**Kick-off: belt-driven linear actuator module, size 40, 250 mm stroke**

Labs, technical schools and small workshops build their own dispensing, plotting and light laser rigs. They ask us for a ready-made axis that they can order from the catalogue, screw down and run. We expect to sell 800 a year. Factory cost should stay under €110, or these buyers will build their own.

**Performance**
- Stroke 250 mm, speed 500 mm/s, acceleration 3 m/s².
- Payload, centred on the carriage: 3 kg lying level or 1 kg with the axis upright.
- Commanded steps of 0.05 mm or finer.
- Duty: 2,000 return strokes a day for three years, indoors, dry, with light dust.

**Fits**
- Body 40 mm wide, as size 40 means in our range.
- NEMA 17 stepper. The host supplies 24 V and the driver.
- Tool face: four M5 on 40 mm along the travel by 58 mm across, and two 3 mm dowels 58 mm apart across it.
- Held from below by M4 screws at any place along its length.
- Home signal through the host's standard three-pin female M8 lead.

**Limits**
- 470 mm long, 125 mm wide and 70 mm high, motor included.
- 1.8 kg.

**Rough handling**
- A hand pressing down with 200 N, 30 mm off the centreline and midway along the carriage.
- 3 kg run into either end at full speed.
- In a power cut the upright 1 kg load may fall the whole stroke, but the module must survive it. We don't ask for a brake.
- A customer must be able to change the motor without resetting the belt.

We have a general machine shop and an assembly bench. Outside, we can call on foundries, moulders, sheet-metal firms, profile makers, platers, rubber and spring suppliers, and the usual component distributors.

**Design reasoning**

**What the axis has to pull and survive**

1. **Upright running sets the drive force.** I allow 0.3 kg for the carriage and 5 N for friction, both to be confirmed. Level, 3.3 kg × 3 m/s² + 5 N = 15 N. Upright, 1.3 kg × (9.8 + 3) m/s² + 5 N = 22 N.

2. **The falling load sets the end stops.** Over 250 mm, (1.3 × 9.8 − 5) N × 0.25 m = 1.9 J. The 3 kg load at 500 mm/s brings only ½ × 3.3 × 0.5² = 0.4 J.

**Guiding within 70 mm of height**

3. **Four grooved rollers run on two steel rods in the body's sides.** A size 12 profile rail and its block would stand 13 mm on top of the 48 mm body and leave only 9 mm for the plate. It also costs more and needs a machined seat. Rollers running straight on aluminium would be cheaper still, but point contact wears soft metal over this duty. So the rods are hardened and chromed, 6 × 348 mm, and the rollers are bought SG15s. This choice serves the cost aim most.

4. **The rollers stand 63 mm apart along the travel and 58 mm across.** Two sit on fixed pins. The other two hang from eccentric bushes that shift them 0.5 mm either way, to take up the extrusion's width. The ends of the module need 97.5 mm with cover and motor plate, so 470 mm would allow a 122 mm carriage. The plate is 80 mm, enough for the rollers and the tool holes between them.

5. **A hand off-centre loads one roller pair.** The rods' push passes through their centres, 18.5 mm from the centreline, so that pair takes 200 × (30 + 18.5)/37 = 262 N, or 131 N a roller. The 120° groove turns this into 262 N at the contact, with 227 N sideways. The opposite pair must balance that sideways push, and is also drawn down with 31 N a roller. On an adjustable roller's pin the two add up to 227 × 12.5 + 31 × 10.5 = 3,163 N mm, or 494 MPa at the M5 thread root if the pin stood alone. That is about twice the yield of 303 stainless steel, so the pin must be tight enough for its spacer to take the bending. That preload and its tightening torque are still to be worked out.

**One body for belt, rods and bearings**

6. **The body is an aluminium extrusion, 420 × 40 × 48 mm.** A solid bar of that size weighs 2.2 kg, over the limit by itself. The section has an open trough for the upper belt run and a closed box for the return run. A T-slot in the base takes M4 nuts anywhere. A year's need is 336 m, enough to carry a die of our own.

7. **The rod grooves leave the die open.** The rods are laid in from the sides, the lips are rolled over them, and the grooves are staked at both ends. This needs no screws or glue, but a worn rod can't be replaced.

**Pulley size and motor**

8. **24 teeth of 3 mm pitch, belt 15 mm wide.** Clamp, stop pad, web and the tip of the stop's screw take 17.2 mm between the belt runs, with 1.1 mm of air over the pad. A 20-tooth pulley leaves just 17.2 mm there and the belt would rub. With 24 teeth there are 21.0 mm. One turn moves 72 mm, so a sixteenth step is 0.0225 mm and no gearbox is needed.

9. **The motor is the 48 mm long NEMA 17, 0.55 N m holding.** At a pitch radius of 11.46 mm this gives 48 N at standstill. I count on half, 24 N, when moving. A 0.4 N m motor would give 17 N on that rule, too little upright.

10. **The belt's pull stays off the motor.** Pretension is 55 N a run, so even if one run gave up the whole 48 N it would stay tight. That puts 110 N on each pulley, while such motors are commonly rated for about 30 N at 20 mm from the face. The drive pulley therefore has its own shaft in two bearings, about 55 N each. The motor drives it through an Oldham coupling.

11. **The coupling sits inside a cup on the drive shaft.** A common 25 mm coupling between motor and wall would make the module about 131 mm wide. In the cup it adds nothing, and the width is 110 mm. The motor leaves with its plate and coupling hub while shaft, pulley and belt stay put.

**Tension, stops and home**

12. **The belt is tensioned at the carriage.** Moving the idler would need sliding bearing seats in both walls. Instead both belt ends are clamped under the plate. One clamp slides up to 4 mm toward a fixed block, pulled by an M3 screw and locked by a jam screw.

13. **Two polyurethane pads lie under the upper belt run.** A nose on the fixed clamp strikes both, so tensioning moves neither stop. At an estimated 100 N/mm, 1.9 J squeezes a pad 6.2 mm with 620 N. I design for 750 N. At the motor end the plate has 9.5 mm to the motor plate, so 3.3 mm remain. With no friction to help, the fall brings 3.2 J, 8.0 mm and 800 N, so posts, screws and clamp must be reckoned for that.

14. **The home switch stands still.** An inductive switch on the far wall senses a steel vane on the carriage plate across 1.5 mm, 6 mm before the motor-end stop. Its lead ends in a clipped M8 plug beside it. The motor lead plugs into the motor's own socket. No cable moves.

**Making**
- Body: extruded, sawn, milled, tapped and anodised; rolled and staked once the rods are in. Both bearing seats of a shaft are bored in line.
- Rods: cut from ground shafting and chamfered.
- Carriage plate, motor plate, clamps, pads and tension block: milled from 6061. At 800 a year this avoids casting tools, and the seats need milling anyway.
- Idler shaft, pins, spacers and bushes: turned from 303 stainless. Drive shaft: turned from 7075. Buffer posts: turned from 6061.
- End plates and home flag: laser-cut sheet; the flag is bent once.
- Buffers: cut from 6 mm sheet.
- Bought: motor, coupling, pulleys, belt, bearings, rollers, switch with plug, clip, nuts, washers and screws.

**Assembly**
1. Lay in the rods, roll and stake. Slide in the slot nuts.
2. Screw down the buffer posts and push on the buffers.
3. Lower in the pulleys. Slip the cup's bearing onto the drive shaft, push both shafts through, press in the three flanged bearings, and fit end screws and set screws.
4. Build motor, coupling and motor plate on the bench. Push them home and fit three M3 screws from outside.
5. Build the carriage with its clamps hanging 1.8 mm low. Set it on the body, fit the rollers, and turn the eccentrics until it stops rocking.
6. Thread the belt, push its ends into the open clamps, draw them up and tension.
7. Fit end plates, switch and plug. All screws get thread locker.

For service, three screws below the motor free it. More slot nuts go in once an end plate is off.

**Check against the brief**
- Stroke: 250 mm from stop to stop, with nothing over for tolerances, so the idler-end pad must be made shorter. Body width 40 mm: met.
- 3 kg level, 1 kg upright, 3 m/s²: 15 and 22 N against 24 N. The upright margin is thin; torque at 500 mm/s (417 rpm) is to be tested.
- Steps: met, 0.0225 mm commanded against 0.05 mm. Accuracy under load is another matter.
- Size: met, 427.5 × 110 × 61 mm against 470 × 125 × 70 mm.
- Mass: about 1.5 kg by estimate against 1.8 kg; to be weighed.
- Motor, tool face, M4 mounting and M8 lead: met, with NEMA 17 holes, four M5 on 40 × 58 mm, two 3 mm dowel holes 58 mm apart, a full-length slot and a three-pin male plug.
- 200 N hand: to be tested once the pins' preload is set, at pins, rollers and rolled lips.
- End impacts: to be tested, as the pad's stiffness and the friction are estimates.
- Three years' duty: not shown. Run daily it is 1,095 km; the life of rollers, rods and belt is to be worked out, then tested in light dust.
- Motor change with the belt tight: met.
- €110: not costed; parts, labour and tooling must be priced before release. Rods with bought rollers, direct drive and one extrusion serve it.

Weak spots still open: the 3 kg load has about fifty times the rotor's inertia, so the host must microstep and ramp every move. The upper belt run is uncovered and can nip fingers: it needs a cover, or the buyers must be asked whether they will guard it. An upright load falls without power; the brief allows that, but the space below it raises the same question.

design.py (build123d, millimetres) builds the pieces and their assembly, and ends with product, the parts list, where each made piece names the folder of its shop programs. Its other words: bodies: what moves as one, the first standing still; joins: how the copies of a body hold; joints: a tree, each at 0 in the pose drawn; flexible: thin and springy; stops: copies that meet at the end of a range; couples: gears, screws, belts and cables; cables: drawn only; order: each copy with the way it comes from, and how far; show: about six seconds of the product at work; stands: false if it is held, hung or bolted down; mounted: what a wall, door or bench holds; set: formed after fitting; in_place: wound, tied or threaded where it sits; carries: the load of its use; yearly: how many are made in a year; spec: the ratings, loads, sizes and flows of such a product; drives: what moves each axis; tools: tool points with their payload. Part 1 of 2:

FILE: design.py
"""Belt-driven roller slide, size 40, 250 mm stroke, with a NEMA 17 stepper."""
import math

from build123d import *


# Threads
M3, M3_PITCH, M3_CLEAR, M3_BORE, M3_SINK = 3, 0.5, 3.4, 6.2, 6.9
M4, M4_PITCH = 4, 0.7
M5, M5_PITCH = 5, 0.8
LEAD_IN, EDGE_R, BLOCK_R = 0.3, 0.5, 1

# Body profile
BODY_L, BODY_W, BODY_H = 420, 40, 48
WALL, FLOOR, WEB = 2.5, 1.6, 1.6
RIB_W, RIB_T = 6, 3.6  # the web is thicker where it is tapped
RIM = 3.5  # top edge of each side wall
WEB_Z = 29  # floor of the belt trough
CORNER_R = 0.4
ROD_D, ROD_L, ROD_X, ROD_Y, ROD_Z = 6, 348, 30.5, 18.5, 40.5
ROD_PLAY, LIP_R = 0.2, 4  # the grooves leave the die this much wider than the rods; the lips' reach
TRACK_OFF, TRACK_R, TRACK_DEEP = 4.4, 1, 0.4  # the tracks of the rolls that close the lips
STAKE_L, STAKE_IN = 1.5, 0.7  # the groove is staked at each end of a rod
TROUGH = [(16.5, WEB_Z), (16.5, 35.5), (14, 38.5), (14, 42), (BODY_W / 2 - RIM, 45.5)]  # the wall swells behind the rod
PORT_Y, PORT_ZS = 15, (5, 31)
PORT_D, PORT_BOSS, PORT_OPEN, PORT_TAPPED = 2.5, 5.6, 70, 8  # screw ports
SLOT_W, SLOT_LIP, SLOT_ROOM, SLOT_DEEP, SLOT_WALL = 5, 1.8, 9, 6.3, 1.3  # T-slot 5
POCKET_L, POCKET_W, POCKET_R = 33, 22, 4.5
END_T = 3

# Pulley axes and their F626ZZ flanged bearings
AXIS_Z, IDLER_X = 31, 18
MOTOR_X = BODY_L - IDLER_X
BEARING_BORE, BEARING_D, BEARING_W, BEARING_FLANGE, BEARING_FLANGE_T = 6, 19, 6, 22, 1.5
BEARING_INNER, BEARING_SHIELD = 9, 16.6
SEAT_D = BEARING_D - 0.02  # 19 N7, a press fit
SHAFT_D, SHAFT_PLAY = 8, 0.03
SHOULDER_Y = BODY_W / 2 + BEARING_FLANGE_T - BEARING_W
SHAFT_END_Y = SHOULDER_Y + BEARING_W - 0.2
FLOAT = 0.4  # for the extrusion's width: each way in the idler's far bearing, and under the flange of the drive shaft's
CLAMPED_END, FLOATING_END = (SHOULDER_Y, SHAFT_END_Y), (SHOULDER_Y - FLOAT, SHOULDER_Y + BEARING_W + FLOAT)  # shoulder, tip
DRIVE_END = (SHOULDER_Y + FLOAT, SHAFT_END_Y + FLOAT)
END_THREAD, END_DRILL = 7.5, 10.5
FLAT_DEEP, FLAT_L = 0.5, 5

# HTD 3M belt and pulleys
PITCH, TEETH, BELT_W = 3, 24, 15  # pitch and tooth count
BELT_BACK, BELT_LAND = 0.8, 0.38  # outside and inside the pitch line
BELT_TOOTH = [(0.35, 1.15), (0.65, 0.94), (0.88, 0.55), (1.0, 0)]  # half a tooth: along, deep
PITCH_R = TEETH * PITCH / (2 * math.pi)
GROOVE_W, GROOVE_DEEP = 2, 1.3
PULLEY_FACE, PULLEY_FLANGE, PULLEY_FLANGE_T, HUB_D, HUB_L = 16, 26, 1, 16, 6
HUB_Y = -PULLEY_FACE / 2 - PULLEY_FLANGE_T - HUB_L
SET_SCREW_Y = HUB_Y + HUB_L / 2  # on the idler; the drive pulley has its hub on the far side
PRETENSION = 55  # newtons a run

# NEMA 17 stepper and its plate
MOTOR_S, MOTOR_L, MOTOR_HOLES, PILOT_D, PILOT_H = 42.3, 48, 31, 22, 2
MOTOR_SHAFT_D, MOTOR_SHAFT_L, MOTOR_FLAT_L, MOTOR_TAPPED = 5, 24, 21, 4.5
FRONT_CAP, REAR_CAP, CAP_BEVEL, CORE_BEVEL, REAR_HOLE, HEAD_SUNK = 8, 9, 4, 6, 8, 3.5
ROTOR_D, YOKE_D, POLE_W, MOTOR_BEARING_D, MOTOR_BEARING_W = 22, 36, 3.5, 16, 5
SOCKET_L, SOCKET_OUT, SOCKET_H, SOCKET_BOARD, SOCKET_IN = 16, 5, 5, 1.6, 2  # JST PH, six ways
MOUNT_W, MOUNT_UP, MOUNT_DOWN, MOUNT_T, MOUNT_R = 45, 23, 30.5, 4, 3
PILOT_PLAY, BUTTON_SUNK = 0.05, 1.8
MOUNT_SCREWS = [(x, AXIS_Z - PORT_ZS[0]) for x in (-14, -4, 6)]  # along and down from the motor's axis: under the motor, into the wall's thick foot
MOTOR_Y = -BODY_W / 2 - MOUNT_T

# The drive shaft's cup, the 6702ZZ bearing round it and the Oldham coupling in it; places are the product's y
CUP_D, CUP_BORE, SHAFT_WAY, SHAFT_WAY_Y = 15, 13, 6, 1  # the motor's shaft runs free in its way
CUP_BEARING_D, CUP_BEARING_W, CUP_BEARING_INNER, CUP_BEARING_SHIELD = 21, 4, 16.8, 19.6
CUP_SEAT_D, CUP_SEAT_DEEP = CUP_BEARING_D - 0.02, 3  # 21 N7; the rest of the ring stands out and centres the motor plate
COLLAR_D, COLLAR_T, COLLAR_EDGE = 16.6, 0.6, 0.1  # on the cup's rim; it bears on the 6702ZZ's inner ring only
OLDHAM_D, OLDHAM_Y, OLDHAM_HUB, OLDHAM_DISC, OLDHAM_GAP = 12, -21.6, 7, 1.5, 0.15
TONGUE_W, TONGUE_H, TONGUE_WAY = 3, 2, 12.8  # the disc slides 0.4 each way
CUP_BEARING_Y = CUP_SEAT_DEEP - CUP_BEARING_W - BODY_W / 2
CUP_Y, CUP_END_Y = CUP_BEARING_Y - COLLAR_T, HUB_Y + HUB_L
DISC_Y = OLDHAM_Y + OLDHAM_HUB + OLDHAM_GAP
CUP_FLOOR_Y = DISC_Y + OLDHAM_DISC + OLDHAM_GAP
OLDHAM_SCREW = (OLDHAM_HUB - TONGUE_H) / 2

# Carriage; places are from the middle of its plate
STROKE, FIRST_X, CARRIAGE_X = 250, 80, 186  # FIRST_X: at the idler-end stop
PLATE_L, PLATE_W, PLATE_T, PLATE_Z = 80, 76, 11, 50
ROLLER_BORE, ROLLER_D, ROLLER_W, ROLLER_INNER, ROLLER_TO_ROD, ROLLER_VEE = 5, 17, 8, 8.2, 10.5, 120  # SG15
ROLLER_X, ROLLER_Y = 31.5, ROD_Y + ROLLER_TO_ROD
TOOL_X, DOWEL_D = 20, 3
ECCENTRIC_D, THROW, SPANNER_D, SPANNER_R = 13, 0.5, 2, 4.3
ECCENTRIC_H, SPANNER_DEEP, PIN_WAY = 8, 4, 6.5
PIN_L, PIN_THREAD, PIN_TIP = 23, 11.5, 0.6
PIN_HEAD_D, PIN_HEAD_H, PIN_KEY, PIN_KEY_DEEP, PIN_PILOT = 8, 5, 4, 2.5, 3.2
SPACER_D, SPACER_NOSE_D, SPACER_NOSE_H, SPACER_BORE = 11, 8, 1, 5.1
SPACER_H = PLATE_Z - ROD_Z - ROLLER_W / 2
SCREW_SUNK, WASHER_D, WASHER_T, WASHER_SLOT = 4.5, 7, 0.5, 7.4
FIXED_X, FIXED_SCREWS = -24, [(x, y) for x in (-7, 7) for y in (-9.5, 9.5)]
SLIDING_X, SLIDING_SCREWS, TAKE_UP = 25.5, [(0, -10.5), (0, 10.5)], 4
BLOCK_X, BLOCK_SCREWS = 9, [(0, -6.5), (0, 6.5)]
FIXED_RIBS, SLIDING_RIBS, CLAMP_W, CLAMP_T = 7, 6, 26, 6
FIXED_CHANNEL, SLIDING_CHANNEL, BELT_GAP = 17, 16, 1  # the gap squeezes the belt's back by a seventh
BLOCK_L, BLOCK_W, BLOCK_T, TENSION_DOWN = 7, 20, 6.5, 3.3
JAM_Y, JAM_L, JAM_TAPPED = -5, 20, 7
NOSE_X, NOSE_L, NOSE_W, JAW_DROP = -12.5, 6, 20, 1.8  # the stop nose under the fixed clamp; how far the clamps are let down to take the belt
TAIL_X, TAIL_T = 5, 3  # the fixed clamp is thinner beyond its nose
RELIEF_X, RELIEF_L, RELIEF_W, RELIEF_DEEP, RELIEF_R = -4, 15, 48, 8, 4.5  # a pocket in the plate's underside
CLAMP_Z = round(AXIS_Z + PITCH_R - BELT_LAND, 1) - CLAMP_T
PAD_T = round(PLATE_Z - CLAMP_Z - CLAMP_T + GROOVE_DEEP, 1)
CLAMP_REACH = SLIDING_X + SLIDING_RIBS * PITCH / 2
NOSE_H = round(CLAMP_Z - WEB_Z - JAW_DROP, 1)
FIXED_L = 2 * (NOSE_X - FIXED_X) + FIXED_RIBS * PITCH

# Buffers, home switch with its flag and plug, and the mounting nuts
BUFFER_L, BUFFER_W, BUFFER_H, BUFFER_REACH, BUFFER_BORE = 32, 18, 6, 24, 9.6  # the reach is from the post's axis to the striking face
POST_D, BARB_D, BARB_H = 10, 11, 1.5  # the buffer is stretched 4 % on the stem
BUFFER_XS = (FIRST_X + NOSE_X - NOSE_L / 2 - BUFFER_REACH, FIRST_X + STROKE + NOSE_X + NOSE_L / 2 + BUFFER_REACH)
SWITCH_Z, SWITCH_L, SWITCH_W, SWITCH_H, SWITCH_HOLES = 22, 28, 10, 6, (1, 9)  # on the far wall
FLAG_X, FLAG_W, FLAG_L, FLAG_FOOT, FLAG_T, FLAG_R = -10, 14, 34, 10, 1, 1
FLAG_HOLES, FLAG_TAPPED, FLAG_DRILLED = [(-3.5, 6), (3.5, 6)], 6.5, 8
SENSING_GAP, HOME_LEAD = 1.5, 6  # the switch trips this far before the motor-end buffer
FLAG_Y = BODY_W / 2 + SWITCH_H + SENSING_GAP
SWITCH_X = FIRST_X + STROKE - HOME_LEAD + FLAG_X + FLAG_W / 2 + (SWITCH_L - SWITCH_W) / 2
CABLE_D, PLUG_X, PLUG_Z = 3, 372, 11
PLUG_D, PLUG_L, PLUG_TAIL_D, PLUG_TAIL, PLUG_ROOT, PLUG_COLLAR = 10, 26, 5.5, 6, 3, 0.4
PLUG_THREAD, PLUG_NOSE, PLUG_CORE, PLUG_PIN, PLUG_PIN_L = 8, 7, 5.6, 1, 5.5  # M8 x 1, IEC 61076-2-104
PLUG_POLES = [(-1.7, 0), (1.7, 0), (0, 1.7)]  # pins 1, 3 and 4
CLIP_X, CLIP_W, CLIP_T, CLIP_HOLE, CLIP_REACH, CLIP_END = 384, 10, 1.2, 4.4, 13, 18  # nylon P-clip 10
CLIP_LEGS = 2 * CLIP_T + 0.2
PLUG_Y = BODY_W / 2 + CLIP_T + PLUG_D / 2
NUT_XS = (60, 160, 260, 360)

ON_FLOOR = (Align.CENTER, Align.CENTER, Align.MIN)
HANGING = (Align.CENTER, Align.CENTER, Align.MAX)
PORTS = [(y, z) for y in (-PORT_Y, PORT_Y) for z in PORT_ZS]
FAR_HOLES = [*((SWITCH_X + x, SWITCH_Z) for x in SWITCH_HOLES), (CLIP_X, PLUG_Z + CLIP_REACH)]
FOOT_T = BODY_W / 2 - PORT_Y + PORT_BOSS / 2
MOTOR_SCREWS = [(x * MOTOR_HOLES / 2, y * MOTOR_HOLES / 2) for x in (-1, 1) for y in (-1, 1)]
FIXED_PINS = [(x, -ROLLER_Y) for x in (-ROLLER_X, ROLLER_X)]
ECCENTRICS = [(x, ROLLER_Y) for x in (-ROLLER_X, ROLLER_X)]
ROLLERS = FIXED_PINS + [(x - THROW, y) for x, y in ECCENTRICS]
TOOL_HOLES = [(x, y) for x in (-TOOL_X, TOOL_X) for y in (-ROLLER_Y, ROLLER_Y)]
DOWELS = [(0, -ROLLER_Y), (0, ROLLER_Y)]
SUNK_SCREWS = [(FIXED_X + x, y) for x, y in FIXED_SCREWS] + [(BLOCK_X + x, y) for x, y in BLOCK_SCREWS]
SLOTS = [(SLIDING_X + x, y) for x, y in SLIDING_SCREWS]
FLAG_SCREWS = [(FLAG_X + x, FLAG_Y + y) for x, y in FLAG_HOLES]
SPANNER_HOLES = [(0, SPANNER_R), (SPANNER_R, 0), (0, -SPANNER_R)]


def drill_point(d):
    """Height of a 118 degree drill's point."""
    return d / 2 / math.tan(math.radians(59))


def blind_hole(d, depth, top=0.0, way=-1):
    """Half section (r, z) of a drilled hole, from its mouth to its point."""
    return [(d / 2, top), (d / 2, top + way * depth), (0, top + way * (depth + drill_point(d)))]


def turned(outline):
    """A half section (r, z) revolved about Z."""
    with BuildPart() as part:
        with BuildSketch(Plane.XZ):
            Polygon(*outline, align=None)
        revolve(axis=Axis.Z)
    return part.part


# Frame

def rod_grooves(bottom, width):
    """A round-bottomed groove in each side wall, open to the outside."""
    with BuildSketch() as grooves:
        with Locations((-bottom - width, 0), (bottom + width, 0)):
            SlotOverall(2 * width, width)
    return grooves.sketch


def body_section():
    """The extrusion: an open belt trough over a closed box, two open rod grooves, four screw ports and a T-slot."""
    half = [*TROUGH, (BODY_W / 2 - RIM, BODY_H)]
    with BuildSketch() as section:
        Rectangle(BODY_W, BODY_H, align=(Align.CENTER, Align.MIN))
        Polygon(*half, *[(-y, z) for y, z in half[::-1]], align=None, mode=Mode.SUBTRACT)
        with Locations((0, FLOOR)):
            Rectangle(BODY_W - 2 * WALL, WEB_Z - WEB - FLOOR, align=(Align.CENTER, Align.MIN), mode=Mode.SUBTRACT)
        with Locations((0, WEB_Z)):
            Rectangle(RIB_W, RIB_T, align=(Align.CENTER, Align.MAX))
        Rectangle(SLOT_ROOM + 2 * SLOT_WALL, SLOT_DEEP + SLOT_WALL, align=(Align.CENTER, Align.MIN))
        Rectangle(SLOT_W, SLOT_DEEP, align=(Align.CENTER, Align.MIN), mode=Mode.SUBTRACT)
        with Locations((0, SLOT_LIP)):
            Rectangle(SLOT_ROOM, SLOT_DEEP - SLOT_LIP, align=(Align.CENTER, Align.MIN), mode=Mode.SUBTRACT)
        with Locations((0, ROD_Z)):
            add(rod_grooves(ROD_Y - ROD_D / 2, ROD_D + ROD_PLAY), mode=Mode.SUBTRACT)
        with Locations(*[(y, z + PORT_BOSS / 2) for y, z in PORTS]):
            Rectangle(PORT_BOSS, PORT_BOSS + 0.6, align=(Align.CENTER, Align.MAX))
        with Locations(*PORTS):
            Circle(PORT_D / 2, mode=Mode.SUBTRACT)
        mouth, reach = math.radians(PORT_OPEN / 2), PORT_BOSS * 0.72
        with Locations(*[Location((y, z), 135 if y > 0 else 45) for y, z in PORTS]):
            Polygon((0, 0), (reach, -reach * math.tan(mouth)), (reach, reach * math.tan(mouth)), align=None, mode=Mode.SUBTRACT)
        corners = [v for v in section.vertices() if min(math.dist((v.X, v.Y), port) for port in PORTS) > PORT_D]
        fillet([v for v in corners if abs(v.Y - ROD_Z) > LIP_R or not ROD_Y - LIP_R < abs(v.X) < BODY_W / 2 - CORNER_R], CORNER_R)
    return section.sketch


def machined_profile():
    """The body before the rods go in."""
    with BuildPart() as body:
        with BuildSketch(Plane.YZ):
            add(body_section())
        extrude(amount=BODY_L)
        # pulley pockets and the buffers' threads, through the web
        with BuildSketch(Plane.XY.offset(WEB_Z)):
            with Locations((0, 0), (BODY_L, 0)):
                RectangleRounded(2 * POCKET_L, POCKET_W, POCKET_R)
        extrude(amount=-RIB_T, mode=Mode.SUBTRACT)
        with Locations(*[(x, 0, WEB_Z) for x in BUFFER_XS]):
            Cylinder(M3 / 2, RIB_T, align=HANGING, mode=Mode.SUBTRACT)
        # seats for the F626ZZ bearings, in line through both walls
        for side in (-1, 1):
            with Locations(*[Plane((x, side * BODY_W / 2, AXIS_Z), z_dir=(0, side, 0)) for x in (IDLER_X, MOTOR_X)]):
                Cylinder(SEAT_D / 2, BODY_W / 2, align=HANGING, mode=Mode.SUBTRACT)
                Cone(SEAT_D / 2, SEAT_D / 2 + LEAD_IN, LEAD_IN, align=HANGING, mode=Mode.SUBTRACT)
        # behind the motor the seat is opened for the 6702ZZ
        with Locations(Plane((MOTOR_X, -BODY_W / 2, AXIS_Z), z_dir=(0, -1, 0))):
            Cylinder(CUP_SEAT_D / 2, CUP_SEAT_DEEP, align=HANGING, mode=Mode.SUBTRACT)
            Cone(CUP_SEAT_D / 2, CUP_SEAT_D / 2 + LEAD_IN, LEAD_IN, align=HANGING, mode=Mode.SUBTRACT)
        # M3 for the motor plate in the near wall, and for the home switch and the clip in the far wall
        with Locations(*[Plane((MOTOR_X + x, -BODY_W / 2, AXIS_Z - down), z_dir=(0, -1, 0)) for x, down in MOUNT_SCREWS]):
            Cylinder(M3 / 2, FOOT_T, align=HANGING, mode=Mode.SUBTRACT)
        with Locations(*[Plane((x, BODY_W / 2, z), z_dir=(0, 1, 0)) for x, z in FAR_HOLES]):
            Cylinder(M3 / 2, WALL, align=HANGING, mode=Mode.SUBTRACT)
        # the ports are tapped M3 for the end plates
        for x, way in ((0, -1), (BODY_L, 1)):
            with Locations(*[Plane((x, y, z), z_dir=(way, 0, 0)) for y, z in PORTS]):
                Cylinder(M3 / 2, PORT_TAPPED, align=HANGING, mode=Mode.SUBTRACT)
    return body.part


def make_body_profile():
    """The rods are pressed to the bottom of their grooves; rolls then push the lips over them, and each end is staked."""
    with BuildSketch() as stock:
        with Locations((-ROD_Y, 0), (ROD_Y, 0)):
            Circle(LIP_R)
        Rectangle(BODY_W, BODY_H, mode=Mode.INTERSECT)
    start = Plane((ROD_X, 0, ROD_Z), x_dir=(0, 1, 0), z_dir=(1, 0, 0))
    with BuildPart() as body:
        add(machined_profile())
        with BuildSketch(start):
            add(stock.sketch)
            with Locations((-ROD_Y, 0), (ROD_Y, 0)):
                Circle(ROD_D / 2, mode=Mode.SUBTRACT)
        extrude(amount=ROD_L)
        with BuildSketch(start.offset(-STAKE_L), start.offset(ROD_L)):
            add(stock.sketch)
            add(rod_grooves(ROD_Y - ROD_D / 2 + STAKE_IN, ROD_D - 2 * STAKE_IN), mode=Mode.SUBTRACT)
        extrude(amount=STAKE_L)
        with BuildSketch(start.offset(-STAKE_L)):
            with GridLocations(BODY_W + 2 * (TRACK_R - TRACK_DEEP), 2 * TRACK_OFF, 2, 2):
                Circle(TRACK_R)
        extrude(amount=ROD_L + 2 * STAKE_L, mode=Mode.SUBTRACT)
    return body.part


def make_guide_rod():
    with BuildPart() as rod:
        Cylinder(ROD_D / 2, ROD_L, align=ON_FLOOR)
        chamfer(rod.edges().filter_by(GeomType.CIRCLE), LEAD_IN)
    return rod.part


def make_end_plate():
    with BuildPart() as plate:
        with BuildSketch():
            RectangleRounded(BODY_W, BODY_H, EDGE_R, align=(Align.CENTER, Align.MIN))
        extrude(amount=END_T)
        with Locations(*[(y, z, END_T) for y, z in PORTS]):
            CounterSinkHole(M3_CLEAR / 2, M3_SINK / 2, counter_sink_angle=90)
    return plate.part


def make_motor_plate():
    """The NEMA 17 face lies on z = 0, and +y is down. One stepped bore centres the motor's pilot on the 6702ZZ's outer ring."""
    pilot, ring = (PILOT_D + PILOT_PLAY) / 2, (CUP_BEARING_D + PILOT_PLAY) / 2
    with BuildPart() as plate:
        with BuildSketch():
            with Locations((0, (MOUNT_DOWN - MOUNT_UP) / 2)):
                RectangleRounded(MOUNT_W, MOUNT_UP + MOUNT_DOWN, MOUNT_R)
        extrude(amount=MOUNT_T)
        Hole(ring)
        Cylinder(pilot, PILOT_H + 0.2, align=ON_FLOOR, mode=Mode.SUBTRACT)
        Cone(pilot + LEAD_IN, pilot, LEAD_IN, align=ON_FLOOR, mode=Mode.SUBTRACT)
        with Locations((0, 0, MOUNT_T)):
            Cone(ring, ring + LEAD_IN, LEAD_IN, align=HANGING, mode=Mode.SUBTRACT)
            with Locations(*MOTOR_SCREWS):
                CounterBoreHole(M3_CLEAR / 2, M3_BORE / 2, BUTTON_SUNK)
        with Locations(*MOUNT_SCREWS):
            Hole(M3_CLEAR / 2)
    return plate.part


# Pulley shafts: z is the product's y

def journal(shoulder, tip):
    """Half section of a shaft's end: shoulder, 6 mm bearing journal and M4 hole."""
    r, seat, core = (SHAFT_D - SHAFT_PLAY) / 2, BEARING_BORE / 2, M4 - M4_PITCH
    return [(r, shoulder - LEAD_IN), (r - LEAD_IN, shoulder), (seat, shoulder), (seat, tip - LEAD_IN), (seat - LEAD_IN, tip),
            (M4 / 2, tip), (M4 / 2, tip - END_THREAD), *blind_hole(core, END_DRILL - END_THREAD, tip - END_THREAD)]


def make_idler_shaft():
    """The near bearing is clamped to its shoulder; at the far end the screw seats on the tip and the ring floats."""
    with BuildPart() as shaft:
        with BuildSketch(Plane.XZ):
            Polygon(*[(r, -z) for r, z in journal(*CLAMPED_END)[::-1]], *journal(*FLOATING_END), align=None)
        revolve(axis=Axis.Z)
        with Locations((0, FLAT_DEEP - SHAFT_D / 2, SET_SCREW_Y)):
            Box(SHAFT_D, SHAFT_D, FLAT_L, align=(Align.CENTER, Align.MAX, Align.CENTER), mode=Mode.SUBTRACT)
    return shaft.part


def make_drive_shaft():
    """It carries the belt's pull in two bearings of its own. The slot in its cup's floor takes the Oldham disc's tongue, so the motor gives only torque.
    The collar locates it from the motor's wall and keeps the slot on the tongue."""
    r, cup, bore, collar = (SHAFT_D - SHAFT_PLAY) / 2, CUP_D / 2, CUP_BORE / 2, COLLAR_D / 2
    with BuildPart() as shaft:
        with BuildSketch(Plane.XZ):
            Polygon(*blind_hole(SHAFT_WAY, SHAFT_WAY_Y - CUP_FLOOR_Y, CUP_FLOOR_Y, 1)[::-1],
                    (bore, CUP_FLOOR_Y), (bore, CUP_Y + LEAD_IN), (bore + LEAD_IN, CUP_Y),
                    (collar - COLLAR_EDGE, CUP_Y), (collar, CUP_Y + COLLAR_EDGE), (collar, CUP_BEARING_Y), (cup, CUP_BEARING_Y),
                    (cup, CUP_END_Y - LEAD_IN), (cup - LEAD_IN, CUP_END_Y), (r, CUP_END_Y), *journal(*DRIVE_END), align=None)
        revolve(axis=Axis.Z)
        with BuildSketch(Plane.XY.offset(CUP_FLOOR_Y)):
            SlotOverall(TONGUE_WAY, TONGUE_W, rotation=90)
        extrude(amount=TONGUE_H, mode=Mode.SUBTRACT)
        with Locations((0, FLAT_DEEP - SHAFT_D / 2, -SET_SCREW_Y)):
            Box(SHAFT_D, SHAFT_D, FLAT_L, align=(Align.CENTER, Align.MAX, Align.CENTER), mode=Mode.SUBTRACT)
    return shaft.part


# Carriage

def make_carriage_plate():
    with BuildPart() as plate:
        with BuildSketch():
            RectangleRounded(PLATE_L, PLATE_W, EDGE_R)
        extrude(amount=PLATE_T)
        chamfer(plate.edges().filter_by(Plane.XY), LEAD_IN)
        with Locations((0, 0, PLATE_T)):
            with Locations(*TOOL_HOLES, *FIXED_PINS):
                Hole(M5 / 2)
            with Locations(*DOWELS):
                Hole(DOWEL_D / 2)
            with Locations(*ECCENTRICS):
                CounterBoreHole(PIN_WAY / 2, ECCENTRIC_D / 2, ECCENTRIC_H)
                Cone(ECCENTRIC_D / 2, ECCENTRIC_D / 2 + LEAD_IN, LEAD_IN, align=HANGING, mode=Mode.SUBTRACT)
            with Locations(*SUNK_SCREWS):
                CounterBoreHole(M3_CLEAR / 2, M3_BORE / 2, SCREW_SUNK)
        for width, depth in ((WASHER_SLOT, SCREW_SUNK + WASHER_T), (M3_CLEAR, PLATE_T)):
            with BuildSketch(Plane.XY.offset(PLATE_T)):
                with Locations(*SLOTS):
                    SlotCenterToCenter(2 * TAKE_UP, width)
            extrude(amount=-depth, mode=Mode.SUBTRACT)
        with BuildSketch():
            with Locations((RELIEF_X, 0)):
                RectangleRounded(RELIEF_L, RELIEF_W, RELIEF_R)
        extrude(amount=RELIEF_DEEP, mode=Mode.SUBTRACT)
        with Locations(*FLAG_SCREWS):
            add(turned([(0, 0), (M3 / 2, 0), (M3 / 2, FLAG_TAPPED), *blind_hole(M3 - M3_PITCH, FLAG_DRILLED - FLAG_TAPPED, FLAG_TAPPED, 1)]), mode=Mode.SUBTRACT)
    return plate.part


def make_eccentric_bush():
    with BuildPart() as bush:
        Cylinder((ECCENTRIC_D - SHAFT_PLAY) / 2, ECCENTRIC_H, align=ON_FLOOR)
        chamfer(bush.edges().filter_by(GeomType.CIRCLE), LEAD_IN)
        with Locations((-THROW, 0, ECCENTRIC_H)):
            Hole(M5 / 2)
        with Locations(*SPANNER_HOLES):
            add(turned([(0, ECCENTRIC_H), *blind_hole(SPANNER_D, SPANNER_DEEP, ECCENTRIC_H)]), mode=Mode.SUBTRACT)
    return bush.part


def make_roller_pin():
    """A plain shank for the roller's bore, an M5 end and a socket head that bears on the inner ring only."""
    shank, head = (ROLLER_BORE - SHAFT_PLAY) / 2, PIN_HEAD_D / 2
    with BuildPart() as pin:
        with BuildSketch(Plane.XZ):
            Polygon(*blind_hole(PIN_KEY + 0.1, PIN_PILOT, -PIN_HEAD_H, 1)[::-1], (head - LEAD_IN, -PIN_HEAD_H), (head, LEAD_IN - PIN_HEAD_H), (head, 0),
                    (shank, 0), (shank, PIN_L - PIN_TIP), (shank - PIN_TIP, PIN_L), (0, PIN_L), align=None)
        revolve(axis=Axis.Z)
        with BuildSketch(Plane.XY.offset(-PIN_HEAD_H)):
            RegularPolygon((PIN_KEY + 0.05) / 2, 6, major_radius=False)
        extrude(amount=PIN_KEY_DEEP, mode=Mode.SUBTRACT)
    return pin.part


def make_roller_spacer():
    with BuildPart() as spacer:
        Cylinder(SPACER_NOSE_D / 2, SPACER_NOSE_H, align=ON_FLOOR)
        with Locations((0, 0, SPACER_NOSE_H)):
            Cylinder(SPACER_D / 2, SPACER_H - SPACER_NOSE_H, align=ON_FLOOR)
        chamfer([e for e in spacer.edges().filter_by(GeomType.CIRCLE) if e.radius > SPACER_NOSE_D / 2 + 1], LEAD_IN)
        Hole(SPACER_BORE / 2)
    return spacer.part


def belt_ribs(count):
    """On top of a clamp; they stand between the belt's teeth (HTD 3M)."""
    with BuildPart() as ribs:
        with BuildSketch(Plane.XY.offset(CLAMP_T - GROOVE_DEEP)):
            with GridLocations(PITCH, 0, count, 1):
                Rectangle(PITCH - GROOVE_W, BELT_W)
        extrude(amount=GROOVE_DEEP)
    return ribs.part


def make_fixed_clamp():
    """The nose in the middle of its underside meets both buffers; body and tail roof them, so that they can't buckle."""
    with BuildPart() as clamp:
        with BuildSketch():
            RectangleRounded(FIXED_L, CLAMP_W, BLOCK_R)
        extrude(amount=CLAMP_T - GROOVE_DEEP)
        with Locations((TAIL_X, 0, TAIL_T)):
            Box(FIXED_L, CLAMP_W, CLAMP_T, align=(Align.MIN, Align.CENTER, Align.MIN), mode=Mode.SUBTRACT)
        with BuildSketch():
            RectangleRounded(NOSE_L, NOSE_W, BLOCK_R)
        extrude(amount=-NOSE_H)
        with Locations((FIXED_X - NOSE_X, 0)):
            add(belt_ribs(FIXED_RIBS))
            with Locations(*FIXED_SCREWS):
                Hole(M3 / 2)
    return clamp.part


def make_sliding_clamp():
    with BuildPart() as clamp:
        with BuildSketch():
            RectangleRounded(SLIDING_RIBS * PITCH, CLAMP_W, BLOCK_R)
        extrude(amount=CLAMP_T - GROOVE_DEEP)
        add(belt_ribs(SLIDING_RIBS))
        with Locations(*SLIDING_SCREWS):
            Hole(M3 / 2)
    return clamp.part


def make_home_flag():
    """A bent steel vane for the home switch. Its foot is screwed to the carriage plate, so that tensioning the belt doesn't move home."""
    with BuildPart() as flag:
        with BuildSketch(Plane.YZ) as section:
            Polygon((0, 0), (FLAG_FOOT, 0), (FLAG_FOOT, FLAG_T), (FLAG_T, FLAG_T), (FLAG_T, FLAG_L), (0, FLAG_L), align=None)
            for corner, radius in ((0, FLAG_R + FLAG_T), (FLAG_T, FLAG_R)):
                fillet(section.vertices().sort_by_distance((corner, corner))[0], radius)
        extrude(amount=FLAG_W / 2, both=True)
        fillet([*flag.edges().filter_by(Axis.Y).group_by(Axis.Z)[-1], *flag.edges().filter_by(Axis.Z).group_by(Axis.Y)[-1]], BLOCK_R)
        with Locations(*FLAG_HOLES):
            Hole(M3_CLEAR / 2)
    return flag.part


def belt_pad(ribs, screws, channel):
    """It hangs under the carriage plate. The belt is pushed into its channel while the clamp hangs JAW_DROP low on its screws, which then draw it tight against the two legs."""
    with BuildPart() as pad:
        with BuildSketch():
            RectangleRounded(ribs * PITCH, CLAMP_W, BLOCK_R)
        extrude(amount=-PAD_T)
        with Locations((0, 0, -PAD_T)):
            Box(ribs * PITCH, channel, GROOVE_DEEP + BELT_GAP, align=ON_FLOOR, mode=Mode.SUBTRACT)
        with Locations(*screws):
            Hole(M3_CLEAR / 2)
    return pad.part


def make_fixed_pad():
    return belt_pad(FIXED_RIBS, FIXED_SCREWS, FIXED_CHANNEL)


def make_sliding_pad():
    """The tension screw pulls it toward the block, and the jam screw beside it pushes back."""
    half = SLIDING_RIBS * PITCH / 2
    with BuildPart() as pad:
        add(belt_pad(SLIDING_RIBS, SLIDING_SCREWS, SLIDING_CHANNEL))
        with Locations(Plane.YZ.offset(half) * Pos(0, -TENSION_DOWN)):
            Hole(M3_CLEAR / 2)
            with Locations((JAM_Y, 0)):
                CounterBoreHole(M3 / 2, M3_CLEAR / 2, 2 * half - JAM_TAPPED)
    return pad.part


def make_tension_block():
    with BuildPart() as block:
        with BuildSketch():
            RectangleRounded(BLOCK_L, BLOCK_W, BLOCK_R)
        extrude(amount=-BLOCK_T)
        with Locations(*BLOCK_SCREWS, Plane.YZ * Pos(0, -TENSION_DOWN)):
            Hole(M3 / 2)
    return block.part


# End stops

def make_buffer_post():
    """The buffer is pushed over its barb, down onto the web."""
    with BuildPart() as post:
        Cylinder(POST_D / 2, BUFFER_H, align=ON_FLOOR)
        with Locations((0, 0, BUFFER_H)):
            Cylinder(BARB_D / 2, BARB_H, align=HANGING)
            chamfer(post.edges().group_by(Axis.Z)[-1], (BARB_D - POST_D) / 2)
            CounterSinkHole(M3_CLEAR / 2, M3_SINK / 2, counter_sink_angle=90)
    return post.part


def make_buffer():
    """Polyurethane sheet, 90 Shore A, about 100 N a mm; it is struck at +x. 3 kg at full speed squeeze it 3.5 mm, 1 kg falling the whole stroke 6 mm."""
    with BuildPart() as buffer:
        with BuildSketch():
            with Locations((BUFFER_REACH - BUFFER_L / 2, 0)):
                RectangleRounded(BUFFER_L, BUFFER_W, BLOCK_R)
        extrude(amount=BUFFER_H)
        Hole(BUFFER_BORE / 2)
    return buffer.part


# Bought: belt, pulleys, bearings, coupling and rollers

def belt_point(s, h):
    """The point s along the loop from the top of the idler, h outside the pitch line."""
    span, wrap = MOTOR_X - IDLER_X, math.pi * PITCH_R
    s %= 2 * (span + wrap)
    back = s >= span + wrap
    s -= back * (span + wrap)
    turn = max(s - span, 0) / PITCH_R
    x, y = min(s, span) + (PITCH_R + h) * math.sin(turn), (PITCH_R + h) * math.cos(turn)
    return (span - x, -y) if back else (x, y)


def make_belt():
    # Open-ended, 272 teeth from the roll; each end stands one tooth out of its clamp and travels with it. Drawn as a closed loop at rest
    span, r = MOTOR_X - IDLER_X, PITCH_R + BELT_BACK
    tooth = [(-u, h) for u, h in BELT_TOOTH[::-1]] + BELT_TOOTH
    inside = [belt_point((k + 0.5) * PITCH + u, -BELT_LAND - h) for k in range(2 * span // PITCH + TEETH) for u, h in tooth]
    with BuildPart() as belt:
        with BuildSketch():
            with Locations((span / 2, 0)):
                SlotCenterToCenter(span, 2 * r)
            Polygon(*inside[::-1], align=None, mode=Mode.SUBTRACT)
        extrude(amount=BELT_W / 2, both=True)
    return belt.part


def make_pulley():
    """The hub's end lies on z = 0; its set screws point along +x and -y."""
    tips = PITCH_R - BELT_LAND
    with BuildPart() as pulley:
        Cylinder(HUB_D / 2, HUB_L, align=ON_FLOOR)
        with Locations((0, 0, HUB_L), (0, 0, HUB_L + PULLEY_FLANGE_T + PULLEY_FACE)):
            Cylinder(PULLEY_FLANGE / 2, PULLEY_FLANGE_T, align=ON_FLOOR)
        with BuildSketch(Plane.XY.offset(HUB_L + PULLEY_FLANGE_T)):
            Circle(tips)
            with PolarLocations(tips, TEETH, start_angle=180 / TEETH):
                SlotOverall(2 * GROOVE_DEEP, GROOVE_W, mode=Mode.SUBTRACT)
        extrude(amount=PULLEY_FACE)
        Hole(SHAFT_D / 2)
        chamfer([e for e in pulley.edges().filter_by(GeomType.CIRCLE) if math.isclose(e.radius, SHAFT_D / 2)], LEAD_IN)
        with Locations(*[Plane((0, 0, HUB_L / 2), z_dir=way) for way in ((1, 0, 0), (0, -1, 0))]):
            Cylinder(M3 / 2, HUB_D, align=ON_FLOOR, mode=Mode.SUBTRACT)
    return pulley.part


def inner_ring(bore, outside, low, high):
    with BuildPart() as ring:
        with Locations((0, 0, low)):
            Cylinder(outside / 2, high - low, align=ON_FLOOR)
        Hole(bore / 2)
        chamfer([e for e in ring.edges().filter_by(GeomType.CIRCLE) if e.radius < bore / 2 + 0.1], LEAD_IN)
    return ring.part


def make_bearing_inner_ring():
    return inner_ring(BEARING_BORE, BEARING_INNER, BEARING_FLANGE_T - BEARING_W, BEARING_FLANGE_T)


def make_bearing_outer_ring():
    """With its shields; the flange seats on z = 0."""
    low, high, bore, shield = BEARING_FLANGE_T - BEARING_W, BEARING_FLANGE_T, BEARING_INNER / 2 + 0.05, BEARING_SHIELD / 2
    return turned([(bore, low + 0.3), (shield, low + 0.3), (shield, low), (BEARING_D / 2 - LEAD_IN, low), (BEARING_D / 2, low + LEAD_IN), (BEARING_D / 2, 0),
                   (BEARING_FLANGE / 2, 0), (BEARING_FLANGE / 2, high - 0.2), (BEARING_FLANGE / 2 - 0.2, high), (shield + 0.3, high), (shield + 0.3, high - 0.8),
                   (shield - 0.3, high - 0.8), (shield - 0.3, high - 0.2), (bore, high - 0.2)])


def make_cup_bearing_inner_ring():
    return inner_ring(CUP_D, CUP_BEARING_INNER, 0, CUP_BEARING_W)


def make_cup_bearing_outer_ring():
    """With its shields."""
    rim, bore, shield = CUP_BEARING_D / 2, CUP_BEARING_INNER / 2 + 0.05, CUP_BEARING_SHIELD / 2
    half = [(bore, 0.2), (shield, 0.2), (shield, 0), (rim - 0.2, 0), (rim, 0.2)]
    return turned([*half, *[(r, CUP_BEARING_W - z) for r, z in half[::-1]]])


def make_coupling_hub():
    """Its set screw points along -y, and its groove runs along x."""
    with BuildPart() as hub:
        Cylinder(OLDHAM_D / 2, OLDHAM_HUB, align=ON_FLOOR)
        Hole(MOTOR_SHAFT_D / 2)
        chamfer(hub.edges().filter_by(GeomType.CIRCLE), LEAD_IN)
        with Locations((0, 0, OLDHAM_HUB)):
            Box(OLDHAM_D, TONGUE_W, TONGUE_H, align=HANGING, mode=Mode.SUBTRACT)
        with Locations(Plane((0, 0, OLDHAM_SCREW), z_dir=(0, -1, 0))):
            Cylinder(M3 / 2, OLDHAM_D, align=ON_FLOOR, mode=Mode.SUBTRACT)
    return hub.part


def make_coupling_disc():
    """Two crossed tongues; the motor's shaft passes freely through its middle."""
    with BuildPart() as disc:
        Cylinder(OLDHAM_D / 2, OLDHAM_DISC, align=ON_FLOOR)
        for level, turn in ((-TONGUE_H, 0), (OLDHAM_DISC, 90)):
            with BuildSketch(Plane.XY.offset(level)):
                SlotOverall(OLDHAM_D - 0.1, TONGUE_W, rotation=turn)
            extrude(amount=TONGUE_H)
        chamfer(disc.edges().group_by(Axis.Z)[0] + disc.edges().group_by(Axis.Z)[-1], LEAD_IN)
        Hole(SHAFT_WAY / 2)
    return disc.part


def make_roller_inner_ring():
    return inner_ring(ROLLER_BORE, ROLLER_INNER, -ROLLER_W / 2, ROLLER_W / 2)


def make_roller_outer_ring():
    """With its seals; the vee touches the 6 mm rod on both flanks."""
    flank = math.radians(ROLLER_VEE / 2)
    root, rim, bore, seal = ROLLER_TO_ROD - ROD_D / 2 / math.sin(flank), ROLLER_D / 2, ROLLER_INNER / 2 + 0.05, ROLLER_D / 2 - 2
    half = [(rim, (rim - root) * math.tan(flank)), (rim, ROLLER_W / 2 - LEAD_IN), (rim - LEAD_IN, ROLLER_W / 2), (seal, ROLLER_W / 2), (seal, ROLLER_W / 2 - 0.4), (bore, ROLLER_W / 2 - 0.4)]
    return turned([*[(r, -z) for r, z in half[::-1]], (root, 0), *half])


# Bought: the stepper. Its face lies on z = 0 and its shaft points to +z

def motor_slice(bevel, top, length, hole=M3_CLEAR):
    with BuildPart() as block:
        with BuildSketch(Plane.XY.offset(top)) as square:
            Rectangle(MOTOR_S, MOTOR_S)
            chamfer(square.vertices(), bevel)
            fillet(square.vertices(), 2)
        extrude(amount=-length)
        with Locations(*MOTOR_SCREWS):
            Cylinder(hole / 2, 3 * MOTOR_L, mode=Mode.SUBTRACT)
    return block.part


def make_motor_front_cap():
    with BuildPart() as cap:
        add(motor_slice(CAP_BEVEL, 0, FRONT_CAP, M3))
        Cylinder(PILOT_D / 2, PILOT_H, align=ON_FLOOR)
        chamfer(cap.edges().group_by(Axis.Z)[-1], LEAD_IN)
        Hole(REAR_HOLE / 2)
        Cylinder(MOTOR_BEARING_D / 2, FRONT_CAP, align=HANGING, mode=Mode.SUBTRACT)
        with Locations((0, 0, -MOTOR_BEARING_W)):
            Cylinder(YOKE_D / 2, FRONT_CAP, align=HANGING, mode=Mode.SUBTRACT)
    return cap.part


def make_motor_rear_cap():
    with BuildPart() as cap:
        add(motor_slice(CAP_BEVEL, REAR_CAP - MOTOR_L, REAR_CAP))
        chamfer(cap.faces().sort_by(Axis.Z)[0].outer_wire().edges(), 0.5)
        with Locations((0, 0, -MOTOR_L)):
            Cylinder(REAR_HOLE / 2, REAR_CAP, align=ON_FLOOR, mode=Mode.SUBTRACT)
            with Locations(*MOTOR_SCREWS):
                Cylinder(M3_BORE / 2, HEAD_SUNK, align=ON_FLOOR, mode=Mode.SUBTRACT)
            with Locations((0, 0, SOCKET_IN)):
                Cylinder(MOTOR_BEARING_D / 2, REAR_CAP, align=ON_FLOOR, mode=Mode.SUBTRACT)
            with Locations((0, 0, SOCKET_IN + MOTOR_BEARING_W)):
                Cylinder(YOKE_D / 2, REAR_CAP, align=ON_FLOOR, mode=Mode.SUBTRACT)
    return cap.part


def make_motor_stator():
    """A laminated yoke with eight poles."""
    length = MOTOR_L - FRONT_CAP - REAR_CAP
    with BuildPart() as stator:
        add(motor_slice(CORE_BEVEL, -FRONT_CAP, length))
        with BuildSketch(Plane.XY.offset(-FRONT_CAP)):
            Circle(YOKE_D / 2)
            Circle(ROTOR_D / 2 + 1.5, mode=Mode.SUBTRACT)
            with PolarLocations(0, 8):
                Rectangle(YOKE_D, POLE_W, align=(Align.MIN, Align.CENTER), mode=Mode.SUBTRACT)
            with PolarLocations(ROTOR_D / 2, 8, start_angle=22.5):
                Rectangle(4, 2)
            Circle(ROTOR_D / 2 + 0.15)
        extrude(amount=-length, mode=Mode.SUBTRACT)
    return stator.part


def make_motor_windings():
    length, inner, depth = MOTOR_L - FRONT_CAP - REAR_CAP, ROTOR_D / 2 + 2, 4
    with BuildPart() as coils:
        with BuildSketch(*[Plane.YZ.rotated((0, 0, 45 * k)).offset(inner) for k in range(8)]):
            with Locations((0, -FRONT_CAP - length / 2)):
                RectangleRounded(POLE_W + 6, length + 3.6, 1.7)
                Rectangle(POLE_W, length, mode=Mode.SUBTRACT)
        extrude(amount=depth)
    return coils.part


def make_motor_bearings():
    with BuildPart() as bearings:
        with Locations((0, 0, -MOTOR_BEARING_W), (0, 0, SOCKET_IN - MOTOR_L)):
            Cylinder(MOTOR_BEARING_D / 2, MOTOR_BEARING_W, align=ON_FLOOR)
        Cylinder(MOTOR_SHAFT_D / 2 + 0.02, 3 * MOTOR_L, mode=Mode.SUBTRACT)
    return bearings.part


def make_motor_rotor():
    with BuildPart() as rotor:
        with Locations((0, 0, SOCKET_IN - MOTOR_L - 0.5)):
            Cylinder(MOTOR_SHAFT_D / 2, MOTOR_L - SOCKET_IN + 0.5 + MOTOR_SHAFT_L, align=ON_FLOOR)
        chamfer(rotor.edges().filter_by(GeomType.CIRCLE), LEAD_IN)
        with Locations((0, 0, -FRONT_CAP)):
            Cylinder(ROTOR_D / 2, MOTOR_L - FRONT_CAP - REAR_CAP, align=HANGING)
        with Locations((0, FLAT_DEEP - MOTOR_SHAFT_D / 2, MOTOR_SHAFT_L)):
            Box(MOTOR_SHAFT_D, 1, MOTOR_FLAT_L, align=(Align.CENTER, Align.MAX, Align.MAX), mode=Mode.SUBTRACT)
    return rotor.part


def make_motor_board():
    with BuildPart() as board:
        with Locations((-MOTOR_S / 2, 0, SOCKET_IN - MOTOR_L)):
            Box(SOCKET_OUT, SOCKET_L, SOCKET_BOARD, align=(Align.MAX, Align.CENTER, Align.MIN))
    return board.part


def make_motor_socket():
    floor = SOCKET_IN + SOCKET_BOARD - MOTOR_L
    with BuildPart() as socket:
        with Locations((-MOTOR_S / 2, 0, floor)):
            Box(SOCKET_OUT, SOCKET_L, SOCKET_H, align=(Align.MAX, Align.CENTER, Align.MIN))
        with Locations((-MOTOR_S / 2 - 1, 0, floor + 0.7)):
            Box(SOCKET_OUT, SOCKET_L - 2.5, SOCKET_H - 1.4, align=(Align.MAX, Align.CENTER, Align.MIN), mode=Mode.SUBTRACT)
            Box(SOCKET_OUT, SOCKET_L - 7, SOCKET_H, align=(Align.MAX, Align.CENTER, Align.MIN), mode=Mode.SUBTRACT)  # keyway
        with Locations((-MOTOR_S / 2 - SOCKET_OUT / 2, 0, floor + 2)):
            with GridLocations(0, 2, 1, 6):
                Box(SOCKET_OUT - 2, 0.5, 0.5)
    return socket.part


# Bought: home switch, its plug, clip, nuts and screws

def make_cable_clip():
    """The plug lies along y above x = 0; the screw stands at +x."""
    r, bend, upper = (PLUG_D + CLIP_T) / 2, 1 + CLIP_T / 2, CLIP_LEGS - CLIP_T / 2
    fall = math.asin((r + CLIP_T / 2 - upper - bend) / (r + bend))
    knee = (r + bend) * math.cos(fall)
    with BuildPart() as clip:
        with BuildLine(Plane.XZ) as path:
            Line((CLIP_END, CLIP_T / 2), (0, CLIP_T / 2))
            CenterArc((0, r + CLIP_T / 2), r, -90, -270 - math.degrees(fall))
            CenterArc((knee, upper + bend), bend, 180 - math.degrees(fall), 90 + math.degrees(fall))
            Line((knee, upper), (CLIP_END, upper))
        with BuildSketch(Plane((CLIP_END, 0, CLIP_T / 2), x_dir=(0, 1, 0), z_dir=(-1, 0, 0))):
            Rectangle(CLIP_W, CLIP_T)
        sweep(path=path.line)
        with Locations((CLIP_REACH, 0)):
            Hole(CLIP_HOLE / 2)
        fillet(clip.edges().filter_by(Axis.Z).group_by(Axis.X)[-1], 0.4 * CLIP_W)
    return clip.part


def make_home_switch():
    """It senses along +z at its -x end; its lead leaves at +x."""
    with BuildPart() as switch:
        Box(SWITCH_L, SWITCH_W, SWITCH_H, align=ON_FLOOR)
        fillet(switch.edges().filter_by(Axis.Z), 1)
        with Locations(*[(x, 0, SWITCH_H) for x in SWITCH_HOLES]):
            CounterSinkHole(M3_CLEAR / 2, M3_SINK / 2, counter_sink_angle=90)
        with Locations((SWITCH_W / 2 - SWITCH_L / 2, 0, SWITCH_H)):
            Cylinder(3.5, 0.1, align=HANGING, mode=Mode.SUBTRACT)
    return switch.part


def make_plug_body():
    """Moulded over the switch's lead, which enters at z = 0, and over the collars of the shell and the pins."""
    shell, pins = make_plug_shell(), make_plug_pins()
    with BuildPart() as body:
        with BuildSketch(Plane.XZ):
            Polygon((0, 0), (PLUG_TAIL_D / 2 - 0.5, 0), (PLUG_TAIL_D / 2, PLUG_TAIL - 1), (PLUG_D / 2, PLUG_TAIL),
                    (PLUG_D / 2, PLUG_L - 0.5), (PLUG_D / 2 - 0.5, PLUG_L), (0, PLUG_L), align=None)
        revolve(axis=Axis.Z)
        add([shell, pins], mode=Mode.SUBTRACT)
    return body.part


def make_plug_shell():
    """The nut of a standard female M8 lead screws onto it; the three pins' spacing is its key."""
    with BuildPart() as shell:
        with Locations((0, 0, PLUG_L - PLUG_ROOT)):
            Cylinder(PLUG_THREAD / 2, PLUG_ROOT + PLUG_NOSE, align=ON_FLOOR)
            Cylinder(PLUG_THREAD / 2 + PLUG_COLLAR, PLUG_ROOT / 2, align=ON_FLOOR)
            Cylinder(PLUG_CORE / 2, PLUG_ROOT + PLUG_NOSE, align=ON_FLOOR, mode=Mode.SUBTRACT)
        chamfer(shell.edges().group_by(Axis.Z)[-1], LEAD_IN)
    return shell.part


def make_plug_pins():
    with BuildPart() as pins:
        with Locations(*[(x, y, PLUG_L - PLUG_ROOT) for x, y in PLUG_POLES]):
            Cylinder(PLUG_PIN / 2, PLUG_ROOT + PLUG_PIN_L, align=ON_FLOOR)
            Cylinder(PLUG_PIN / 2 + PLUG_COLLAR, PLUG_ROOT / 2, align=ON_FLOOR)
        chamfer(pins.edges().group_by(Axis.Z)[-1], LEAD_IN)
    return pins.part


def make_slot_nut():
    """Its shoulders lie on z = 0, on the slot's lips; a sprung ball presses on the slot's roof."""
    half = [(2.4, -0.8), (2.4, 0), (4, 0), (4, 2.4), (2.7, 3.7)]
    with BuildPart() as nut:
        with BuildSketch(Plane.YZ.offset(-4)):
            Polygon(*half, *[(-y, z) for y, z in half[::-1]], align=None)
        extrude(amount=11.5)
        with Locations((5.9, 0, SLOT_DEEP - SLOT_LIP - 1)):
            Sphere(1)
        Hole(M4 / 2)
    return nut.part


def make_washer():
    """ISO 7089, M3"""
    with BuildPart() as washer:
        Cylinder(WASHER_D / 2, WASHER_T, align=ON_FLOOR)
        Hole(1.6)
    return washer.part


def screw(d, length, head, key, top, deep):
    """head: its half section from the shank outward and up; the shank points to -z."""
    with BuildPart() as part:
        with BuildSketch(Plane.XZ):
            Polygon((0, -length), (0.38 * d, -length), (d / 2, 0.12 * d - length), *head, (0, top), align=None)
        revolve(axis=Axis.Z)
        with BuildSketch(Plane.XY.offset(top)):
            RegularPolygon(key / 2, 6, major_radius=False)
        extrude(amount=-deep, mode=Mode.SUBTRACT)
    return part.part


def make_cap_screw(length):
    """ISO 4762, M3"""
    return screw(M3, length, [(1.5, 0), (2.75, 0), (2.75, 2.7), (2.45, 3)], 2.5, 3, 1.6)


def make_sunk_screw(length):
    """ISO 10642, M3"""
    return screw(M3, length, [(1.5, -1.86), (3.36, 0)], 2, 0, 1.3)


def make_set_screw(length):
    """ISO 4026, M3"""
    return screw(M3, length, [(1.5, 0)], 1.5, 0, 2)


def make_button_screw(d, length, key):
    """ISO 7380"""
    r, high = 0.95 * d, 0.55 * d
    with BuildPart() as part:
        with BuildSketch(Plane.XZ):
            with BuildLine():
                Polyline((0.4 * d, high), (0, high), (0, -length), (0.38 * d, -length), (d / 2, 0.12 * d - length), (d / 2, 0), (r, 0), (r, 0.15 * high))
                RadiusArc((r, 0.15 * high), (0.4 * d, high), -1.1 * d)
            make_face()
        revolve(axis=Axis.Z)
        with BuildSketch(Plane.XY.offset(high)):
            RegularPolygon(key / 2, 6, major_radius=False)
        extrude(amount=-0.6 * high, mode=Mode.SUBTRACT)
    return part.part


def facing(origin, way, x=None):
    """A place whose z points that way."""
    return Location(Plane(origin, x_dir=x or ((0, 1, 0) if way[0] else (1, 0, 0)), z_dir=way))

UP, DOWN, FAR, NEAR, RIGHT, LEFT = (0, 0, 1), (0, 0, -1), (0, 1, 0), (0, -1, 0), (1, 0, 0), (-1, 0, 0)
SINK_DEEP = 0.09  # a countersunk head lies this far under its face

if __name__ == "__main__":
    motor = facing((MOTOR_X, MOTOR_Y, AXIS_Z), FAR)
    clocked = Rot(0, 0, -45)  # both set screws of a pulley look upward
    shafts = [facing((x, 0, AXIS_Z), FAR) * clocked for x in (IDLER_X, MOTOR_X)]
    ends = [facing((0, 0, 0), LEFT, NEAR), facing((BODY_L, 0, 0), RIGHT, FAR)]
    hubs = [shafts[0] * Pos(0, 0, HUB_Y), shafts[1] * facing((0, 0, -HUB_Y), DOWN, NEAR)]
    set_screws = [shaft * Pos(0, 0, y) for shaft, y in zip(shafts, (SET_SCREW_Y, -SET_SCREW_Y))]
    cup_bearing, coupling = facing((MOTOR_X, CUP_BEARING_Y, AXIS_Z), FAR), shafts[1] * Pos(0, 0, OLDHAM_Y)
    switch, plug = facing((SWITCH_X, BODY_W / 2, SWITCH_Z), FAR), facing((PLUG_X, PLUG_Y, PLUG_Z), RIGHT)
    clip = facing((CLIP_X, BODY_W / 2, PLUG_Z), FAR, UP)
    bearings = [facing((IDLER_X, -BODY_W / 2, AXIS_Z), NEAR), facing((IDLER_X, BODY_W / 2, AXIS_Z), FAR), facing((MOTOR_X, BODY_W / 2 + FLOAT, AXIS_Z), FAR)]
    buffers = [facing((x, 0, WEB_Z), UP, way) for x, way in zip(BUFFER_XS, (RIGHT, LEFT))]
    carriage = Pos(CARRIAGE_X, 0, PLATE_Z)
    rollers = [Pos(CARRIAGE_X + x, y, ROD_Z) for x, y in ROLLERS]
    heads = carriage * Pos(0, 0, PLATE_T - SCREW_SUNK)
    flag = carriage * facing((FLAG_X, FLAG_Y, 0), DOWN, LEFT)

    rod, pulley, slot_nut, washer = make_guide_rod(), make_pulley(), make_slot_nut(), make_washer()
    end_plate, post, buffer = make_end_plate(), make_buffer_post(), make_buffer()
    bearing_outer, bearing_inner = make_bearing_outer_ring(), make_bearing_inner_ring()
    roller_outer, roller_inner = make_roller_outer_ring(), make_roller_inner_ring()
    pin, spacer, eccentric = make_roller_pin(), make_roller_spacer(), make_eccentric_bush()
    sunk_10, set_4 = make_sunk_screw(10), make_set_screw(4)
    cap_8, cap_12, cap_20 = make_cap_screw(8), make_cap_screw(12), make_cap_screw(20)
    shaft_screw, button_6 = make_button_screw(M4, 6, 2.5), make_button_screw(M3, 6, 2)
    tie_screw = make_cap_screw(MOTOR_L - HEAD_SUNK - MOTOR_TAPPED)
    on_round, on_flat = (SHAFT_D - SHAFT_PLAY) / 2 + 4, SHAFT_D / 2 - FLAT_DEEP + 4

    assembly = Compound(children=[
        Pos(0, 0, 0) * make_body_profile(),  # Body profile-1
        *[facing((ROD_X, y, ROD_Z), RIGHT) * rod for y in (-ROD_Y, ROD_Y)],  # Guide rod
        *[end * end_plate for end in ends],  # End plate
        *[end * Pos(y, z, END_T - SINK_DEEP) * sunk_10 for end in ends for y, z in PORTS],  # End plate screw
        *[Pos(x, 0, SLOT_LIP) * slot_nut for x in NUT_XS],  # Slot nut
        motor * make_motor_plate(),  # Motor plate-1
        *[motor * facing((x, down, 0), DOWN) * cap_8 for x, down in MOUNT_SCREWS],  # Motor plate screw
        motor * make_motor_front_cap(),  # Motor front cap-1
        motor * make_motor_stator(),  # Motor stator-1
        motor * make_motor_windings(),  # Motor windings-1
        motor * make_motor_rear_cap(),  # Motor rear cap-1
        motor * make_motor_bearings(),  # Motor bearings-1
        motor * clocked * make_motor_rotor(),  # Motor rotor-1
        motor * make_motor_board(),  # Motor board-1
        motor * make_motor_socket(),  # Motor socket-1
        *[motor * facing((x, y, HEAD_SUNK - MOTOR_L), DOWN) * tie_screw for x, y in MOTOR_SCREWS],  # Motor tie screw
        *[motor * Pos(x, y, MOUNT_T - BUTTON_SUNK) * button_6 for x, y in MOTOR_SCREWS],  # Motor screw
        shafts[0] * make_idler_shaft(),  # Idler shaft-1
        shafts[1] * make_drive_shaft(),  # Drive shaft-1
        *[place * pulley for place in hubs],  # Pulley
        *[place * facing(at, way) * set_4 for place in set_screws for at, way in (((0, -on_flat, 0), NEAR), ((on_round, 0, 0), RIGHT))],  # Set screw
        coupling * make_coupling_hub(),  # Coupling hub-1
        shafts[1] * Pos(0, 0, DISC_Y) * make_coupling_disc(),  # Coupling disc-1
        coupling * facing((0, FLAT_DEEP - MOTOR_SHAFT_D / 2 - 3, OLDHAM_SCREW), NEAR) * make_set_screw(3),  # Drive set screw-1
        cup_bearing * make_cup_bearing_outer_ring(),  # Cup bearing outer ring-1
        cup_bearing * make_cup_bearing_inner_ring(),  # Cup bearing inner ring-1
        *[place * bearing_outer for place in bearings],  # Bearing outer ring
        *[place * bearing_inner for place in bearings],  # Bearing inner ring
        *[place * Pos(0, 0, BEARING_FLANGE_T + gap) * shaft_screw for place, gap in zip(bearings, (0, FLOAT, 0))],  # Shaft screw
        facing((IDLER_X, 0, AXIS_Z), NEAR) * make_belt(),  # Belt-1
        carriage * make_carriage_plate(),  # Carriage plate-1
        *[carriage * Pos(x, y, PLATE_T - ECCENTRIC_H) * eccentric for x, y in ECCENTRICS],  # Eccentric bush
        *[place * roller_outer for place in rollers],  # Roller outer ring
        *[place * roller_inner for place in rollers],  # Roller inner ring
        *[place * Pos(0, 0, ROLLER_W / 2) * spacer for place in rollers],  # Roller spacer
        *[place * Pos(0, 0, -ROLLER_W / 2) * pin for place in rollers],  # Roller pin
        carriage * Pos(FIXED_X, 0) * make_fixed_pad(),  # Fixed pad-1
        carriage * Pos(SLIDING_X, 0) * make_sliding_pad(),  # Sliding pad-1
        carriage * Pos(BLOCK_X, 0) * make_tension_block(),  # Tension block-1
        Pos(CARRIAGE_X + NOSE_X, 0, CLAMP_Z) * make_fixed_clamp(),  # Fixed clamp-1
        Pos(CARRIAGE_X + SLIDING_X, 0, CLAMP_Z) * make_sliding_clamp(),  # Sliding clamp-1
        flag * make_home_flag(),  # Home flag-1
        *[flag * Pos(x, y, FLAG_T) * button_6 for x, y in FLAG_HOLES],  # Flag screw
        *[heads * Pos(x, y, -WASHER_T) * washer for x, y in SLOTS],  # Slot washer
        *[heads * Pos(x, y) * cap_20 for x, y in [(FIXED_X + x, y) for x, y in FIXED_SCREWS] + SLOTS],  # Clamp screw
        *[heads * Pos(BLOCK_X + x, y) * cap_12 for x, y in BLOCK_SCREWS],  # Block screw
        carriage * facing((CLAMP_REACH, 0, -TENSION_DOWN), RIGHT) * make_cap_screw(30),  # Tension screw-1
        carriage * facing((BLOCK_X + BLOCK_L / 2 + JAM_L, JAM_Y, -TENSION_DOWN), RIGHT) * make_set_screw(JAM_L),  # Jam screw-1
        *[place * post for place in buffers],  # Buffer post
        *[place * buffer for place in buffers],  # Buffer
        *[place * Pos(0, 0, BUFFER_H - SINK_DEEP) * sunk_10 for place in buffers],  # Buffer screw
        switch * make_home_switch(),  # Home switch-1
        *[switch * Pos(x, 0, SWITCH_H - SINK_DEEP) * sunk_10 for x in SWITCH_HOLES],  # Switch screw
        clip * make_cable_clip(),  # Cable clip-1
        clip * Pos(CLIP_REACH, 0, CLIP_LEGS) * washer,  # Clip washer-1
        clip * Pos(CLIP_REACH, 0, CLIP_LEGS + WASHER_T) * button_6,  # Clip screw-1
        plug * make_plug_body(),  # Plug body-1
        plug * make_plug_shell(),  # Plug shell-1
        plug * make_plug_pins(),  # Plug pins-1
    ])


def copies(name, *numbers):
    return [f"{name}-{n}" for n in numbers]


def thread(d, pitch, start, end, male=False):
    return {"male": male, "d": d, "pitch": pitch, "from": list(start), "to": list(end)}


STEPPER = "NEMA stepper motor 17, 42 x 48, D shaft 5, 0.55 N m, 2 A, flat 21 long, JST PH socket"
BEARING = "flanged ball bearing F626ZZ, 6 x 19 x 6"
ROLLER = "grooved track roller bearing SG15, 5 x 17 x 8, for 6 mm rod"
CUP_BEARING = "ball bearing 6702ZZ, 15 x 21 x 4"
OLDHAM = "Oldham coupling hub 12 mm, bore 5, with hollow acetal disc, 1 N m"
PLUG = "M8 male plug, A coded, 3 pins, 60 V 3 A, moulded on its lead"
MOTOR_PARTS = [f"Motor {part}-1" for part in ("front cap", "stator", "windings", "rear cap", "bearings", "rotor", "board", "socket")] + copies("Motor tie screw", 1, 2, 3, 4)
HOLDING_N = 550 / PITCH_R  # the motor's holding torque, at the belt
DEGREES_A_MM = 360 / (TEETH * PITCH)
TRAVEL = [FIRST_X - CARRIAGE_X, FIRST_X + STROKE - CARRIAGE_X]
BUFFER_N = 750  # 1 kg and the carriage falling the whole stroke; 3 kg at full speed give 350
